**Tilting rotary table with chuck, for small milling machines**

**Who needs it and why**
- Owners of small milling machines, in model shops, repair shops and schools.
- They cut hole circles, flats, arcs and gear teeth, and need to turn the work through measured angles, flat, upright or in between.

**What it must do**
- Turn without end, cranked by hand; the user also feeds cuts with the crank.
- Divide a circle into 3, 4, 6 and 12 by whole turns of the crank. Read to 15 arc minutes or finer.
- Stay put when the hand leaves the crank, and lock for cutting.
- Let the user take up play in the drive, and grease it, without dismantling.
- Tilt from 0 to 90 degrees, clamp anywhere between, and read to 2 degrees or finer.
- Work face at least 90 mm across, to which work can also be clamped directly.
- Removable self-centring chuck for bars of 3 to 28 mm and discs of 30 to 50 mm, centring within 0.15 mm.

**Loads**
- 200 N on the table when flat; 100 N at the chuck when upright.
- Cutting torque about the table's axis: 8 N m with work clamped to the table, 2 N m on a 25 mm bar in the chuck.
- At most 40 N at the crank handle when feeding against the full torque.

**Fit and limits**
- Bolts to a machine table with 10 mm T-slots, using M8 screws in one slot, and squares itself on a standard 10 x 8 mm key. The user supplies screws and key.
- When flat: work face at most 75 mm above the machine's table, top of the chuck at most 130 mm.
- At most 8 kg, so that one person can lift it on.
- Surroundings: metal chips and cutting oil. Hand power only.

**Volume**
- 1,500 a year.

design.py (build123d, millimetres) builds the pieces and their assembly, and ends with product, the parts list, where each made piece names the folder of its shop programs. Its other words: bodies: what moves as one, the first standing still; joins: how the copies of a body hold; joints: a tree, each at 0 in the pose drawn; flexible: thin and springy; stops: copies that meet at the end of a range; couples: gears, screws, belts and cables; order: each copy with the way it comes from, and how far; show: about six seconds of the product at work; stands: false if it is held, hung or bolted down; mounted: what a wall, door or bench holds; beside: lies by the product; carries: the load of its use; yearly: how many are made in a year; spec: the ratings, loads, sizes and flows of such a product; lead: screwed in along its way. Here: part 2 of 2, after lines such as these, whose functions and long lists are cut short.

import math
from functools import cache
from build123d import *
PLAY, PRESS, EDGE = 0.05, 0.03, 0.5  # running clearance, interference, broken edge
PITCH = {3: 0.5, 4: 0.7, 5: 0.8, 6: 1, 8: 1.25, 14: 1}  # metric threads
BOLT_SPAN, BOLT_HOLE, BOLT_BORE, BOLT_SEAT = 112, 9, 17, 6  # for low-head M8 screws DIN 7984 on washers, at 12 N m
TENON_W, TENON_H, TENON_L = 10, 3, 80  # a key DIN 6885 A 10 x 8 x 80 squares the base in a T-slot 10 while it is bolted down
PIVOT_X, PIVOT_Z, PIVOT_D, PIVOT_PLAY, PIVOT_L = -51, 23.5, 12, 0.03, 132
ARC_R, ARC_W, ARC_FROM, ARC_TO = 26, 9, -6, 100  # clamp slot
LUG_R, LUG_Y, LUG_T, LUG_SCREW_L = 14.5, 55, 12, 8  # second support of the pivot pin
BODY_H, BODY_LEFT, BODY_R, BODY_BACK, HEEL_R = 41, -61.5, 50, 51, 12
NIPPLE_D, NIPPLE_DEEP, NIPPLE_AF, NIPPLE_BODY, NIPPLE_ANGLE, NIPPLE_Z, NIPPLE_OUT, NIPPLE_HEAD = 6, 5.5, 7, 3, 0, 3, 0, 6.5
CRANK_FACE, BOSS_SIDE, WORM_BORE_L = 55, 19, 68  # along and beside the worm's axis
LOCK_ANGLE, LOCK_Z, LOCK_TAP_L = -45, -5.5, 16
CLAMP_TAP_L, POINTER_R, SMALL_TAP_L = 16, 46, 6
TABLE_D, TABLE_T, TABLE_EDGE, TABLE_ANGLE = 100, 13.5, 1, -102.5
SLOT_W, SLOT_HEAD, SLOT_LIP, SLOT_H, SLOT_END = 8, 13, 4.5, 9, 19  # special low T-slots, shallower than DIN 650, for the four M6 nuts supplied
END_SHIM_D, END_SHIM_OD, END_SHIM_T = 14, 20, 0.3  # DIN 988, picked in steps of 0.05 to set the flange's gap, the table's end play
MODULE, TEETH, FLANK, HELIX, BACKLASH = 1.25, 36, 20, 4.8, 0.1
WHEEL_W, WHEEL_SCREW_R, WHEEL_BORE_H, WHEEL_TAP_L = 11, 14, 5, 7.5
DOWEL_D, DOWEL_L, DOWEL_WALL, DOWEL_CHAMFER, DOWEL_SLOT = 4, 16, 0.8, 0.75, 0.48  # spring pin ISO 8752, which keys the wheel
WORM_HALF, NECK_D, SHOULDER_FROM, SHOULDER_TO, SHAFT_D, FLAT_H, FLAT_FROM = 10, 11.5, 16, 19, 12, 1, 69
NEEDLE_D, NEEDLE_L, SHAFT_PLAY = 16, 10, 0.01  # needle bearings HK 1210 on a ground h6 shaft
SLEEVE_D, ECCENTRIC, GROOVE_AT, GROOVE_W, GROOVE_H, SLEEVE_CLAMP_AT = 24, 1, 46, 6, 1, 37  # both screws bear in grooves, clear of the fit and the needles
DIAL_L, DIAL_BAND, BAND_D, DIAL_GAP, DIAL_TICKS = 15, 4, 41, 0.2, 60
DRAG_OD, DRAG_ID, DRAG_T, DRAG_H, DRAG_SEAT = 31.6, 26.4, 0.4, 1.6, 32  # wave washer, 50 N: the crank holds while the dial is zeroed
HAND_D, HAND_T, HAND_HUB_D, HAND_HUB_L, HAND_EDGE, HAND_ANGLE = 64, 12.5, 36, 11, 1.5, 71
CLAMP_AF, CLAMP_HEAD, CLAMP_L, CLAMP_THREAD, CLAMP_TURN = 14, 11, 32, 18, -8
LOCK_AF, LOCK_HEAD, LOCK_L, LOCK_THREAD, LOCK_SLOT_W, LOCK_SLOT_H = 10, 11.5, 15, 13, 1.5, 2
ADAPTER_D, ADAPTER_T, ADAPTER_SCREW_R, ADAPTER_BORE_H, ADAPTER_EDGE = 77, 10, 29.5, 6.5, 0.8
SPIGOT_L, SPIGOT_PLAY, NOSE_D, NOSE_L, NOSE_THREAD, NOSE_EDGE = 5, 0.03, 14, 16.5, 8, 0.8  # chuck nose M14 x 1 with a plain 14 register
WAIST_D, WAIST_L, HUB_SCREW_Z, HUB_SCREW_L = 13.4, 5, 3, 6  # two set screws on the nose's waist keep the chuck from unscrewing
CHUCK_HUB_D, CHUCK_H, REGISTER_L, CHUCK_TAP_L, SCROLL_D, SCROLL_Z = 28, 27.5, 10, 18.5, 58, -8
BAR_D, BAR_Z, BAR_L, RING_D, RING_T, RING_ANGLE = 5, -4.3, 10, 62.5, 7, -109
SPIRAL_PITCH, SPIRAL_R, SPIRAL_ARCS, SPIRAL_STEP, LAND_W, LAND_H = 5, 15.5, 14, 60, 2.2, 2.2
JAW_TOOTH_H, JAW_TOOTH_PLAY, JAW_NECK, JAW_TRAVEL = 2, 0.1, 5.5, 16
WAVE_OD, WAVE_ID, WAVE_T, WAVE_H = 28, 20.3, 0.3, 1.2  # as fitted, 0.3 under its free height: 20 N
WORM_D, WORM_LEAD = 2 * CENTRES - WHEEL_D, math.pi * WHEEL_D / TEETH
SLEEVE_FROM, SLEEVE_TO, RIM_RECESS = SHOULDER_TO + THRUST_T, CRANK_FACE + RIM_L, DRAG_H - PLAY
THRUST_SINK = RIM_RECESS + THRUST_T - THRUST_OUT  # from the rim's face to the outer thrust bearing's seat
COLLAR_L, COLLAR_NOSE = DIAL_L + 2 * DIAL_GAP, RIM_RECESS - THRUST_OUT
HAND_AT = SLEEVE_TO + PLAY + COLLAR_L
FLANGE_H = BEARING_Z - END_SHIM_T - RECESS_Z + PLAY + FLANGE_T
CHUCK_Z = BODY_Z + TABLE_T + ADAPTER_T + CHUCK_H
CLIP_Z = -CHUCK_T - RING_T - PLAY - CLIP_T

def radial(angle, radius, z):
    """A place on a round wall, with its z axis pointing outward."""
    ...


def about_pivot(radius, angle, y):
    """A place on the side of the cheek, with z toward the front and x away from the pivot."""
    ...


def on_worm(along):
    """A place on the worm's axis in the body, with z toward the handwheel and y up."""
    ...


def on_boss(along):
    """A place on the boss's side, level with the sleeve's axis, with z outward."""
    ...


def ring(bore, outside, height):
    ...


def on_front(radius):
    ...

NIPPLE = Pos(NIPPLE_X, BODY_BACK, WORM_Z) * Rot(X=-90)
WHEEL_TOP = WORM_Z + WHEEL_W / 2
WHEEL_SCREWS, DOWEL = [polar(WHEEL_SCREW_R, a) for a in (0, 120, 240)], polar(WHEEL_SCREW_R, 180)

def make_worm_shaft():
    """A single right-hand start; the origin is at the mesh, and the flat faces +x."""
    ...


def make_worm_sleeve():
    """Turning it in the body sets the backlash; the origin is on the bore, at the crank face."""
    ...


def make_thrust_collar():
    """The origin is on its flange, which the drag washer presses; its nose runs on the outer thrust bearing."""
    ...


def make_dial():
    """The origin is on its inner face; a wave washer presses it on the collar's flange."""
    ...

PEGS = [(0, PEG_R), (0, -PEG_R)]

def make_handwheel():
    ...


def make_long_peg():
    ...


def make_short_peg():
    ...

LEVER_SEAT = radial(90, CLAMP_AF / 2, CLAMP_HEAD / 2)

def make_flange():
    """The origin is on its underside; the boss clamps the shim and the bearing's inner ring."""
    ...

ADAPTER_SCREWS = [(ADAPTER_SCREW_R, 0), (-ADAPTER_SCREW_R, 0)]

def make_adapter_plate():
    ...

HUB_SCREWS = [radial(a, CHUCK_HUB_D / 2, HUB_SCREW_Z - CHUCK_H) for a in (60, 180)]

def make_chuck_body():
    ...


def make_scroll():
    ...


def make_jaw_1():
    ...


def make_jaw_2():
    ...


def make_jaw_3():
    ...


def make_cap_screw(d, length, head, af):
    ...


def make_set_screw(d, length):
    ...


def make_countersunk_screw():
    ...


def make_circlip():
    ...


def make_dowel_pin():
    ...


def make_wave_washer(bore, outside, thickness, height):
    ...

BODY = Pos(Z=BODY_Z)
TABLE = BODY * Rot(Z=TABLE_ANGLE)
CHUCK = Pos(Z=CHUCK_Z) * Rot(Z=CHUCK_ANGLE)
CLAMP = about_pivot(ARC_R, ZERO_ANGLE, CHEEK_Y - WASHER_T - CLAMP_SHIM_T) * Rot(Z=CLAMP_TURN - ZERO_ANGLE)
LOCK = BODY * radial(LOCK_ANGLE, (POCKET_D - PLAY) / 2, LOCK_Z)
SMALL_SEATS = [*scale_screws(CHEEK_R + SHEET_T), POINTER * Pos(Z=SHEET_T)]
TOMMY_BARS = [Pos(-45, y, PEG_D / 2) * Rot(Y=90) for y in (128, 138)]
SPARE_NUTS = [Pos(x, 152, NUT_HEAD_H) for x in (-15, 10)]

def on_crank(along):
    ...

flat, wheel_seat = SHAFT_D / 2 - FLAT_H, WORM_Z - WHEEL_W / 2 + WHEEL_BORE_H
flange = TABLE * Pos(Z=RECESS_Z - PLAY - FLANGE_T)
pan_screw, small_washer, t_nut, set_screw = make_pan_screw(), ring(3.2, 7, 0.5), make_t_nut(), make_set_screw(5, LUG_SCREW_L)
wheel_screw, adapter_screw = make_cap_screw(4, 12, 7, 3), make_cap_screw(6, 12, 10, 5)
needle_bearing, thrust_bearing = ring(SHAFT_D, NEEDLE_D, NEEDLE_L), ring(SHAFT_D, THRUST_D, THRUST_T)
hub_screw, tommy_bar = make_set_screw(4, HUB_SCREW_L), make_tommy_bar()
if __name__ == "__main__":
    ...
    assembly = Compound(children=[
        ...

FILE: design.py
        TABLE * Pos(*DOWEL, WHEEL_TOP - WHEEL_W + DOWEL_L) * make_dowel_pin(),  # Dowel-1
        *[TABLE * Pos(x, y, wheel_seat) * Rot(X=180) * wheel_screw for x, y in WHEEL_SCREWS],  # Wheel screw
        flange * Pos(Z=FLANGE_H) * ring(END_SHIM_D, END_SHIM_OD, END_SHIM_T),  # Flange shim-1
        flange * make_flange(),  # Flange-1
        flange * Rot(X=180) * make_countersunk_screw(),  # Flange screw-1
        on_crank(0) * make_worm_shaft(),  # Worm shaft-1
        BODY * on_worm(CRANK_FACE) * make_worm_sleeve(),  # Worm sleeve-1
        BODY * on_worm(SLEEVE_FROM + EDGE) * needle_bearing,  # Needle bearing-1
        BODY * on_worm(SLEEVE_TO - THRUST_SINK - EDGE - NEEDLE_L) * needle_bearing,  # Needle bearing-2
        BODY * on_worm(SHOULDER_TO) * thrust_bearing,  # Thrust bearing-1
        BODY * on_worm(SLEEVE_TO - THRUST_SINK) * thrust_bearing,  # Thrust bearing-2
        on_crank(SLEEVE_TO - RIM_RECESS) * make_wave_washer(DRAG_ID, DRAG_OD, DRAG_T, DRAG_H),  # Drag washer-1
        BODY * on_boss(GROOVE_AT) * Pos(Z=(SLEEVE_D - PLAY) / 2 - GROOVE_H + LUG_SCREW_L - BOSS_SIDE) * set_screw,  # Set screw-2
        BODY * on_boss(SLEEVE_CLAMP_AT) * Pos(Z=(SLEEVE_D - PLAY) / 2 - GROOVE_H + 10 - BOSS_SIDE) * make_cap_screw(5, 10, 8.5, 4),  # Sleeve clamp screw-1
        on_crank(HAND_AT - COLLAR_L) * make_thrust_collar(),  # Thrust collar-1
        on_crank(HAND_AT - COLLAR_L) * radial(0, flat + 4, COLLAR_L / 2) * make_set_screw(3, 4),  # Collar screw-1
        BODY * on_worm(HAND_AT - DIAL_GAP - DIAL_L) * make_dial(),  # Dial-1
        on_crank(HAND_AT - WAVE_H) * make_wave_washer(WAVE_ID, WAVE_OD, WAVE_T, WAVE_H),  # Wave washer-1
        on_crank(HAND_AT) * make_handwheel(),  # Handwheel-1
        on_crank(HAND_AT) * radial(0, flat + 10, HAND_HUB_L / 2) * make_set_screw(6, 10),  # Handwheel screw-1
        on_crank(HAND_AT + HAND_HUB_L + HAND_T) * Pos(*PEGS[0]) * make_long_peg(),  # Long peg-1
        on_crank(HAND_AT + HAND_HUB_L + HAND_T) * Pos(*PEGS[1]) * make_short_peg(),  # Short peg-1
        *[TABLE * Pos(x, y, TABLE_T - SLOT_LIP) * t_nut for x, y in ADAPTER_SCREWS],  # T-nut
        *[place * t_nut for place in SPARE_NUTS],  # T-nut
        TABLE * Pos(Z=TABLE_T) * make_adapter_plate(),  # Adapter plate-1
        *[TABLE * Pos(x, y, TABLE_T + ADAPTER_T - ADAPTER_BORE_H) * adapter_screw for x, y in ADAPTER_SCREWS],  # Adapter screw
        CHUCK * make_chuck_body(),  # Chuck body-1
        *[CHUCK * place * Pos(Z=(WAIST_D - CHUCK_HUB_D) / 2 + HUB_SCREW_L) * hub_screw for place in HUB_SCREWS],  # Chuck lock screw
        Pos(Z=CHUCK_Z) * Rot(Z=RING_ANGLE) * make_scroll(),  # Scroll-1
        CHUCK * Pos(Z=CLIP_Z) * make_circlip(),  # Circlip-1
        CHUCK * make_jaw_1(),  # Jaw 1-1
        CHUCK * Rot(Z=120) * make_jaw_2(),  # Jaw 2-1
        CHUCK * Rot(Z=240) * make_jaw_3(),  # Jaw 3-1
        *[place * tommy_bar for place in TOMMY_BARS],  # Tommy bar
    ])


def made(name, material, finish, *threads):
    return {name: {"folder": name.lower().replace(" ", "_").replace("-", "_"), "material": material, "finish": finish, "threads": list(threads)}}


def thread(male, d, place, length):
    return {"male": male, "d": d, "pitch": PITCH[d], "from": list(place.position), "to": list((place * Pos(Z=-length)).position)}


def outward(place):
    return list(Plane(place).z_dir)


def put(names, place=Location(), travel=40, sign=1):
    return {"put": names, "from": [sign * v for v in outward(place)], "travel": travel}


def joint(name, kind, on, moves, place, **more):
    return {"name": name, "type": kind, "on": on, "moves": moves, "at": list(place.position), "axis": outward(place), **more}


IRON, MILD, C45, ALLOY = "cast iron", "free-cutting steel 11SMnPb30", "steel C45", "alloy steel 42CrMo4"
PAINT, BLACK, BRIGHT = "#38383c paint", "blackened steel", "bright steel"
WORM, PIVOT, JAWS = on_crank(0), about_pivot(0, 0, 0), [CHUCK * radial(a, 0, 0) for a in (0, 120, 240)]
SCROLL_TURN = 360 * JAW_TRAVEL / SPIRAL_PITCH
ACCESSORIES = ["Tommy bar-1", "Tommy bar-2", "T-nut-3", "T-nut-4"]

product = {
    "name": "Tilting rotary table, 100 mm, with three-jaw chuck",
    "yearly": 1500,
    "pieces": {
        **made("Base", IRON, PAINT), **made("Table", IRON, BRIGHT),
        **made("Body", IRON, PAINT, thread(False, 8, on_front(ARC_R), CLAMP_TAP_L), thread(False, 5, radial(LOCK_ANGLE, BODY_R, LOCK_Z), LOCK_TAP_L)),
        **made("Clamp bolt", ALLOY, "nickel", thread(True, 8, Pos(Z=CLAMP_THREAD - CLAMP_L), CLAMP_THREAD)),
        **made("Lock screw", MILD, "nickel", thread(True, 5, Pos(Z=LOCK_THREAD - LOCK_L), LOCK_THREAD)),
        **made("Adapter plate", C45, BRIGHT, thread(True, NOSE_D, Pos(Z=ADAPTER_T + NOSE_L), NOSE_THREAD)),
        **made("Chuck body", C45, BRIGHT, thread(False, NOSE_D, Pos(Z=CHUCK_TAP_L - CHUCK_H), CHUCK_TAP_L - REGISTER_L)),
        **made("Pivot pin", C45, BLACK), **made("Tilt scale", "stainless steel 304", "stainless steel"),
        **made("Pointer", "stainless steel 304", "stainless steel"),
        **made("Clamp lever", MILD, BLACK), **made("Lock pin", "brass C360", "brass"),
        **made("Worm wheel", ALLOY, BRIGHT), **made("Flange", MILD, BRIGHT),
        **made("Worm shaft", ALLOY, BRIGHT), **made("Worm sleeve", MILD, BRIGHT), **made("Thrust collar", MILD, BRIGHT),
        **made("Dial", MILD, BRIGHT), **made("Handwheel", MILD, BLACK), **made("Long peg", MILD, BLACK), **made("Short peg", MILD, BLACK),
        **made("T-nut", C45, BLACK), **made("Tommy bar", ALLOY, BLACK),
        **made("Scroll", ALLOY, BRIGHT), **made("Jaw 1", ALLOY, BRIGHT),
        **made("Jaw 2", ALLOY, BRIGHT), **made("Jaw 3", ALLOY, BRIGHT),
        "Set screw": {"bought": "ISO4026 M5x8"}, "Collar screw": {"bought": "ISO4026 M3x4"}, "Handwheel screw": {"bought": "ISO4026 M6x10"},
        "Small washer": {"bought": "ISO7089 M3"}, "Pan screw": {"bought": "ISO7045 M3x6"}, "Chuck lock screw": {"bought": "ISO4026 M4x6"},
        "Wheel screw": {"bought": "ISO4762 M4x12"}, "Sleeve clamp screw": {"bought": "ISO4762 M5x10", "finish": BLACK},
        "Adapter screw": {"bought": "ISO4762 M6x12", "finish": BLACK}, "Flange screw": {"bought": "ISO10642 M6x20"},
        "Bearing outer ring": {"bought": "BEARING 6002"}, "Bearing inner ring": {"bought": "BEARING 6002"},
        "Clamp washer": {"bought": "heavy washer DIN 7349 M8, 8.4 x 21 x 4", "material": "steel", "finish": BLACK, "grams": 9},
        "Clamp shim": {"bought": "shim ring 8 x 14 x 0.5, steel, DIN 988", "material": "steel", "finish": BRIGHT, "grams": 0.4},
        "Dowel": {"bought": "slotted spring pin ISO 8752 4 x 16, heavy duty, 11.24 kN", "material": "spring steel", "finish": BLACK, "grams": 0.9},
        "Needle bearing": {"bought": "drawn cup needle bearing HK 1210, 12 x 16 x 10", "material": "steel", "finish": BRIGHT, "grams": 4.6},
        "Thrust bearing": {"bought": "thrust ball bearing 12 x 21 x 5, with both washers", "material": "steel", "finish": BRIGHT, "grams": 7},
        "Grease nipple": {"bought": "grease nipple M6, DIN 71412 A, straight", "material": "zinc steel", "finish": "zinc steel", "grams": 3.1,
                          "threads": [thread(True, NIPPLE_D, Location(), NIPPLE_DEEP)]},
        "Drag washer": {"bought": "wave spring washer for bearing 6201, 31.6 x 26.4 x 0.4, 50 N", "material": "spring steel",
                        "finish": BRIGHT, "grams": 0.7, "flexible": True},
        "Flange shim": {"bought": "shim ring 14 x 20 x 0.3, steel, DIN 988", "material": "steel", "finish": BRIGHT, "grams": 0.4},
        "Wave washer": {"bought": "wave spring washer 20.3 x 28 x 0.3, three waves, 1.5 high when free, 40 N at 0.9", "material": "spring steel",
                        "finish": BRIGHT, "grams": 0.7, "flexible": True},
        "Circlip": {"bought": "shaft circlip DIN 471 28 x 1.5, groove 26.6 x 1.6", "material": "spring steel", "finish": BLACK, "grams": 2.7},
    },
    "bodies": {
        "base": ["Base-1"],
        "body": ["Body-1", "Pointer-1", "Small washer-3", "Pan screw-3", "Clamp washer-1", "Clamp shim-1", "Lock pin-1", "Bearing outer ring-1",
                 "Worm sleeve-1", "Needle bearing-1", "Needle bearing-2", "Thrust bearing-1", "Thrust bearing-2",
                 "Set screw-2", "Sleeve clamp screw-1", "Grease nipple-1"],
        "clamp": ["Clamp bolt-1", "Clamp lever-1"],
        "lock": ["Lock screw-1"],
        "crank": ["Worm shaft-1", "Drag washer-1", "Thrust collar-1", "Collar screw-1", "Wave washer-1", "Handwheel-1",
                  "Handwheel screw-1", "Long peg-1", "Short peg-1"],
        "dial": ["Dial-1"],
        "table": ["Table-1", "Worm wheel-1", "Dowel-1", "Wheel screw-1", "Wheel screw-2", "Wheel screw-3", "Bearing inner ring-1", "Flange-1", "Flange screw-1",
                  "Flange shim-1", "T-nut-1", "T-nut-2", "Adapter plate-1", "Adapter screw-1", "Adapter screw-2", "Chuck body-1", "Circlip-1",
                  "Chuck lock screw-1", "Chuck lock screw-2"],
        "scroll": ["Scroll-1"],
        **{f"jaw {k}": [f"Jaw {k}-1"] for k in (1, 2, 3)},
    },
    "joins": [["Bearing inner ring-1", "Table-1", "press"], ["Dowel-1", "Table-1", "press"], ["Dowel-1", "Worm wheel-1", "press"],
              ["Needle bearing-1", "Worm sleeve-1", "press"], ["Needle bearing-2", "Worm sleeve-1", "press"],
              ["Clamp lever-1", "Clamp bolt-1", "press"], ["Long peg-1", "Handwheel-1", "press"], ["Short peg-1", "Handwheel-1", "press"],
              ["Circlip-1", "Chuck body-1", "snap"]],
    "joints": [
        joint("tilt", "hinge", "base", "body", PIVOT, range=[0, 90], after={"clamp": 90}, holds_by=["Clamp washer-1", "Base-1"]),
        # The lever nips the tilt, and a 14 mm spanner at 15 N m clamps it for the rated load.
        # With the table flat the lever meets the machine's table here; tilted, the bolt unscrews right out
        joint("clamp", "screw", "body", "clamp", CLAMP, range=[0, 135], pitch=PITCH[8]),
        joint("lock", "screw", "body", "lock", LOCK, range=[0, 14 * 360], pitch=PITCH[5], comes_out=True),
        joint("crank", "hinge", "body", "crank", WORM, after={"lock": 180}, holds_by=["Drag washer-1", "Worm sleeve-1"]),
        joint("dial", "hinge", "crank", "dial", WORM, holds_by=["Wave washer-1", "Dial-1"]),
        joint("table", "hinge", "body", "table", TABLE, holds_by=["Lock pin-1", "Table-1"]),
        # The scroll has no stop: past the working travel it winds the jaws out, to be put back reversed
        joint("scroll", "hinge", "table", "scroll", CHUCK * Rot(X=180), range=[0, SCROLL_TURN]),
        *[joint(f"jaw {k}", "slide", "table", f"jaw {k}", JAWS[k - 1], range=[0, JAW_TRAVEL], comes_out=True) for k in (1, 2, 3)],
    ],
    "stops": [{"joint": "tilt", "at": 0, "between": ["Body-1", "Base-1"]}, {"joint": "tilt", "at": 90, "between": ["Body-1", "Base-1"]}],
    "couples": [{"follows": "table", "drive": "crank", "ratio": 1 / TEETH, "between": ["Worm wheel-1", "Worm shaft-1"]},
                *[{"follows": f"jaw {k}", "drive": "scroll", "ratio": SPIRAL_PITCH / 360, "between": [f"Jaw {k}-1", "Scroll-1"]} for k in (1, 2, 3)]],
    "order": [
        {"put": ["Base-1"]},
        {"group": "head", "steps": [
            {"put": ["Body-1"]},
            {"group": "spindle", "steps": [
                {"put": ["Table-1"]}, put(["Worm wheel-1"], sign=-1), put(["Dowel-1"], sign=-1),
                put(["Wheel screw-1", "Wheel screw-2", "Wheel screw-3"], sign=-1), put(["Bearing outer ring-1", "Bearing inner ring-1"], sign=-1)]},
            put(["@spindle"], travel=45),
            *[put([name], sign=-1) for name in ("Flange shim-1", "Flange-1", "Flange screw-1")],
            {**put(["Worm shaft-1"], WORM, 70), "lead": WORM_LEAD, "at": list(WORM.position)},
            put(["Thrust bearing-1"], WORM, 100),
            {"group": "sleeve", "steps": [{"put": ["Worm sleeve-1"]}, put(["Needle bearing-1"], WORM, 15, -1), put(["Needle bearing-2"], WORM, 20)]},
            put(["@sleeve"], WORM, 100), put(["Set screw-2", "Sleeve clamp screw-1"], on_boss(0), 15),
            *[put([name], WORM, 50) for name in ("Thrust bearing-2", "Drag washer-1", "Thrust collar-1")],
            put(["Collar screw-1"], WORM * Rot(Y=90), 15),
            {"group": "handwheel", "steps": [{"put": ["Handwheel-1"]}, put(["Long peg-1", "Short peg-1"], WORM, 15)]},
            *[put([name], WORM, 50) for name in ("Dial-1", "Wave washer-1", "@handwheel")],
            put(["Handwheel screw-1"], WORM * Rot(Y=90), 20),
            put(["Lock pin-1"], LOCK), put(["Lock screw-1"], LOCK), put(["Grease nipple-1"], NIPPLE, 15),
            *[put([name], PIVOT, 15) for name in ("Pointer-1", "Small washer-3", "Pan screw-3")]]},
        {"put": ["@head"], "path": [[5, 0, 0], [0, 0, 70]]},
        put(["Pivot pin-1"], PIVOT, PIVOT_L + 5), put(["Set screw-1"], travel=15),
        put(["Tilt scale-1"], PIVOT, 20),
        *[put([f"{name}-{k + 1}"], SMALL_SEATS[k], 10) for k in (0, 1) for name in ("Small washer", "Pan screw")],
        {"group": "clamp", "steps": [{"put": ["Clamp bolt-1"]}, put(["Clamp lever-1"], CLAMP * LEVER_SEAT, 15)]},
        # The bolt is screwed in over the bench's edge, where its lever can go round, and shimmed until the lever stands up when tight
        *[put([name], PIVOT) for name in ("Clamp washer-1", "Clamp shim-1", "@clamp")],
        put(["T-nut-1"], TABLE * Rot(Y=90), 35), put(["T-nut-2"], TABLE * Rot(Y=-90), 35),
        put(["Adapter plate-1"]), put(["Adapter screw-1", "Adapter screw-2"]),
        {"group": "chuck", "steps": [
            {"put": ["Chuck body-1"]}, *[put([f"Jaw {k}-1"], JAWS[k - 1]) for k in (1, 2, 3)],
            put(["Scroll-1"], sign=-1), put(["Circlip-1"], sign=-1)]},
        put(["@chuck"]), *[put([f"Chuck lock screw-{k + 1}"], CHUCK * place) for k, place in enumerate(HUB_SCREWS)],
        put(ACCESSORIES),
    ],
    "show": [{"move": {"scroll": 540}, "seconds": 1.2}, {"move": {"clamp": 90, "lock": 180}, "seconds": 0.5}, {"move": {"tilt": 60}, "seconds": 1.2},
             {"move": {"clamp": 0}, "seconds": 0.4}, {"move": {"crank": 2160}, "seconds": 3, "steady": True}, {"move": {"lock": 0}, "seconds": 0.4}],
    "stands": False,
    "mounted": ["Base-1"],
    "beside": ACCESSORIES,
    "carries": [{"on": ["Table-1"], "newtons": 200}],
    "spec": {
        "size": [201, 239, 116], "grams": 6800,
        "mates": [["Table-1", f"special low T-slot {SLOT_W}, head room {SLOT_HEAD} x {SLOT_H - SLOT_LIP}",
                   list((TABLE * Pos(0, ADAPTER_D / 2 + 3, TABLE_T)).position), outward(TABLE * Rot(X=-90))],
                  ["Adapter plate-1", "M14x1"], ["Base-1", f"holes {BOLT_SPAN}"], ["Base-1", f"tenon {TENON_W}"]],
        "work": [{"drive": "crank", "by": "hand", "out": "table", "travel": 10, "newtons": 8000},
                 {"drive": "scroll", "by": "hand", "out": "jaw 1", "travel": JAW_TRAVEL, "newtons": 500}],
        "loads": [{"joint": "table", "newton_metres": 8}, {"on": "Table-1", "newtons": 200, "way": [0, 0, -1]}],
    },
}
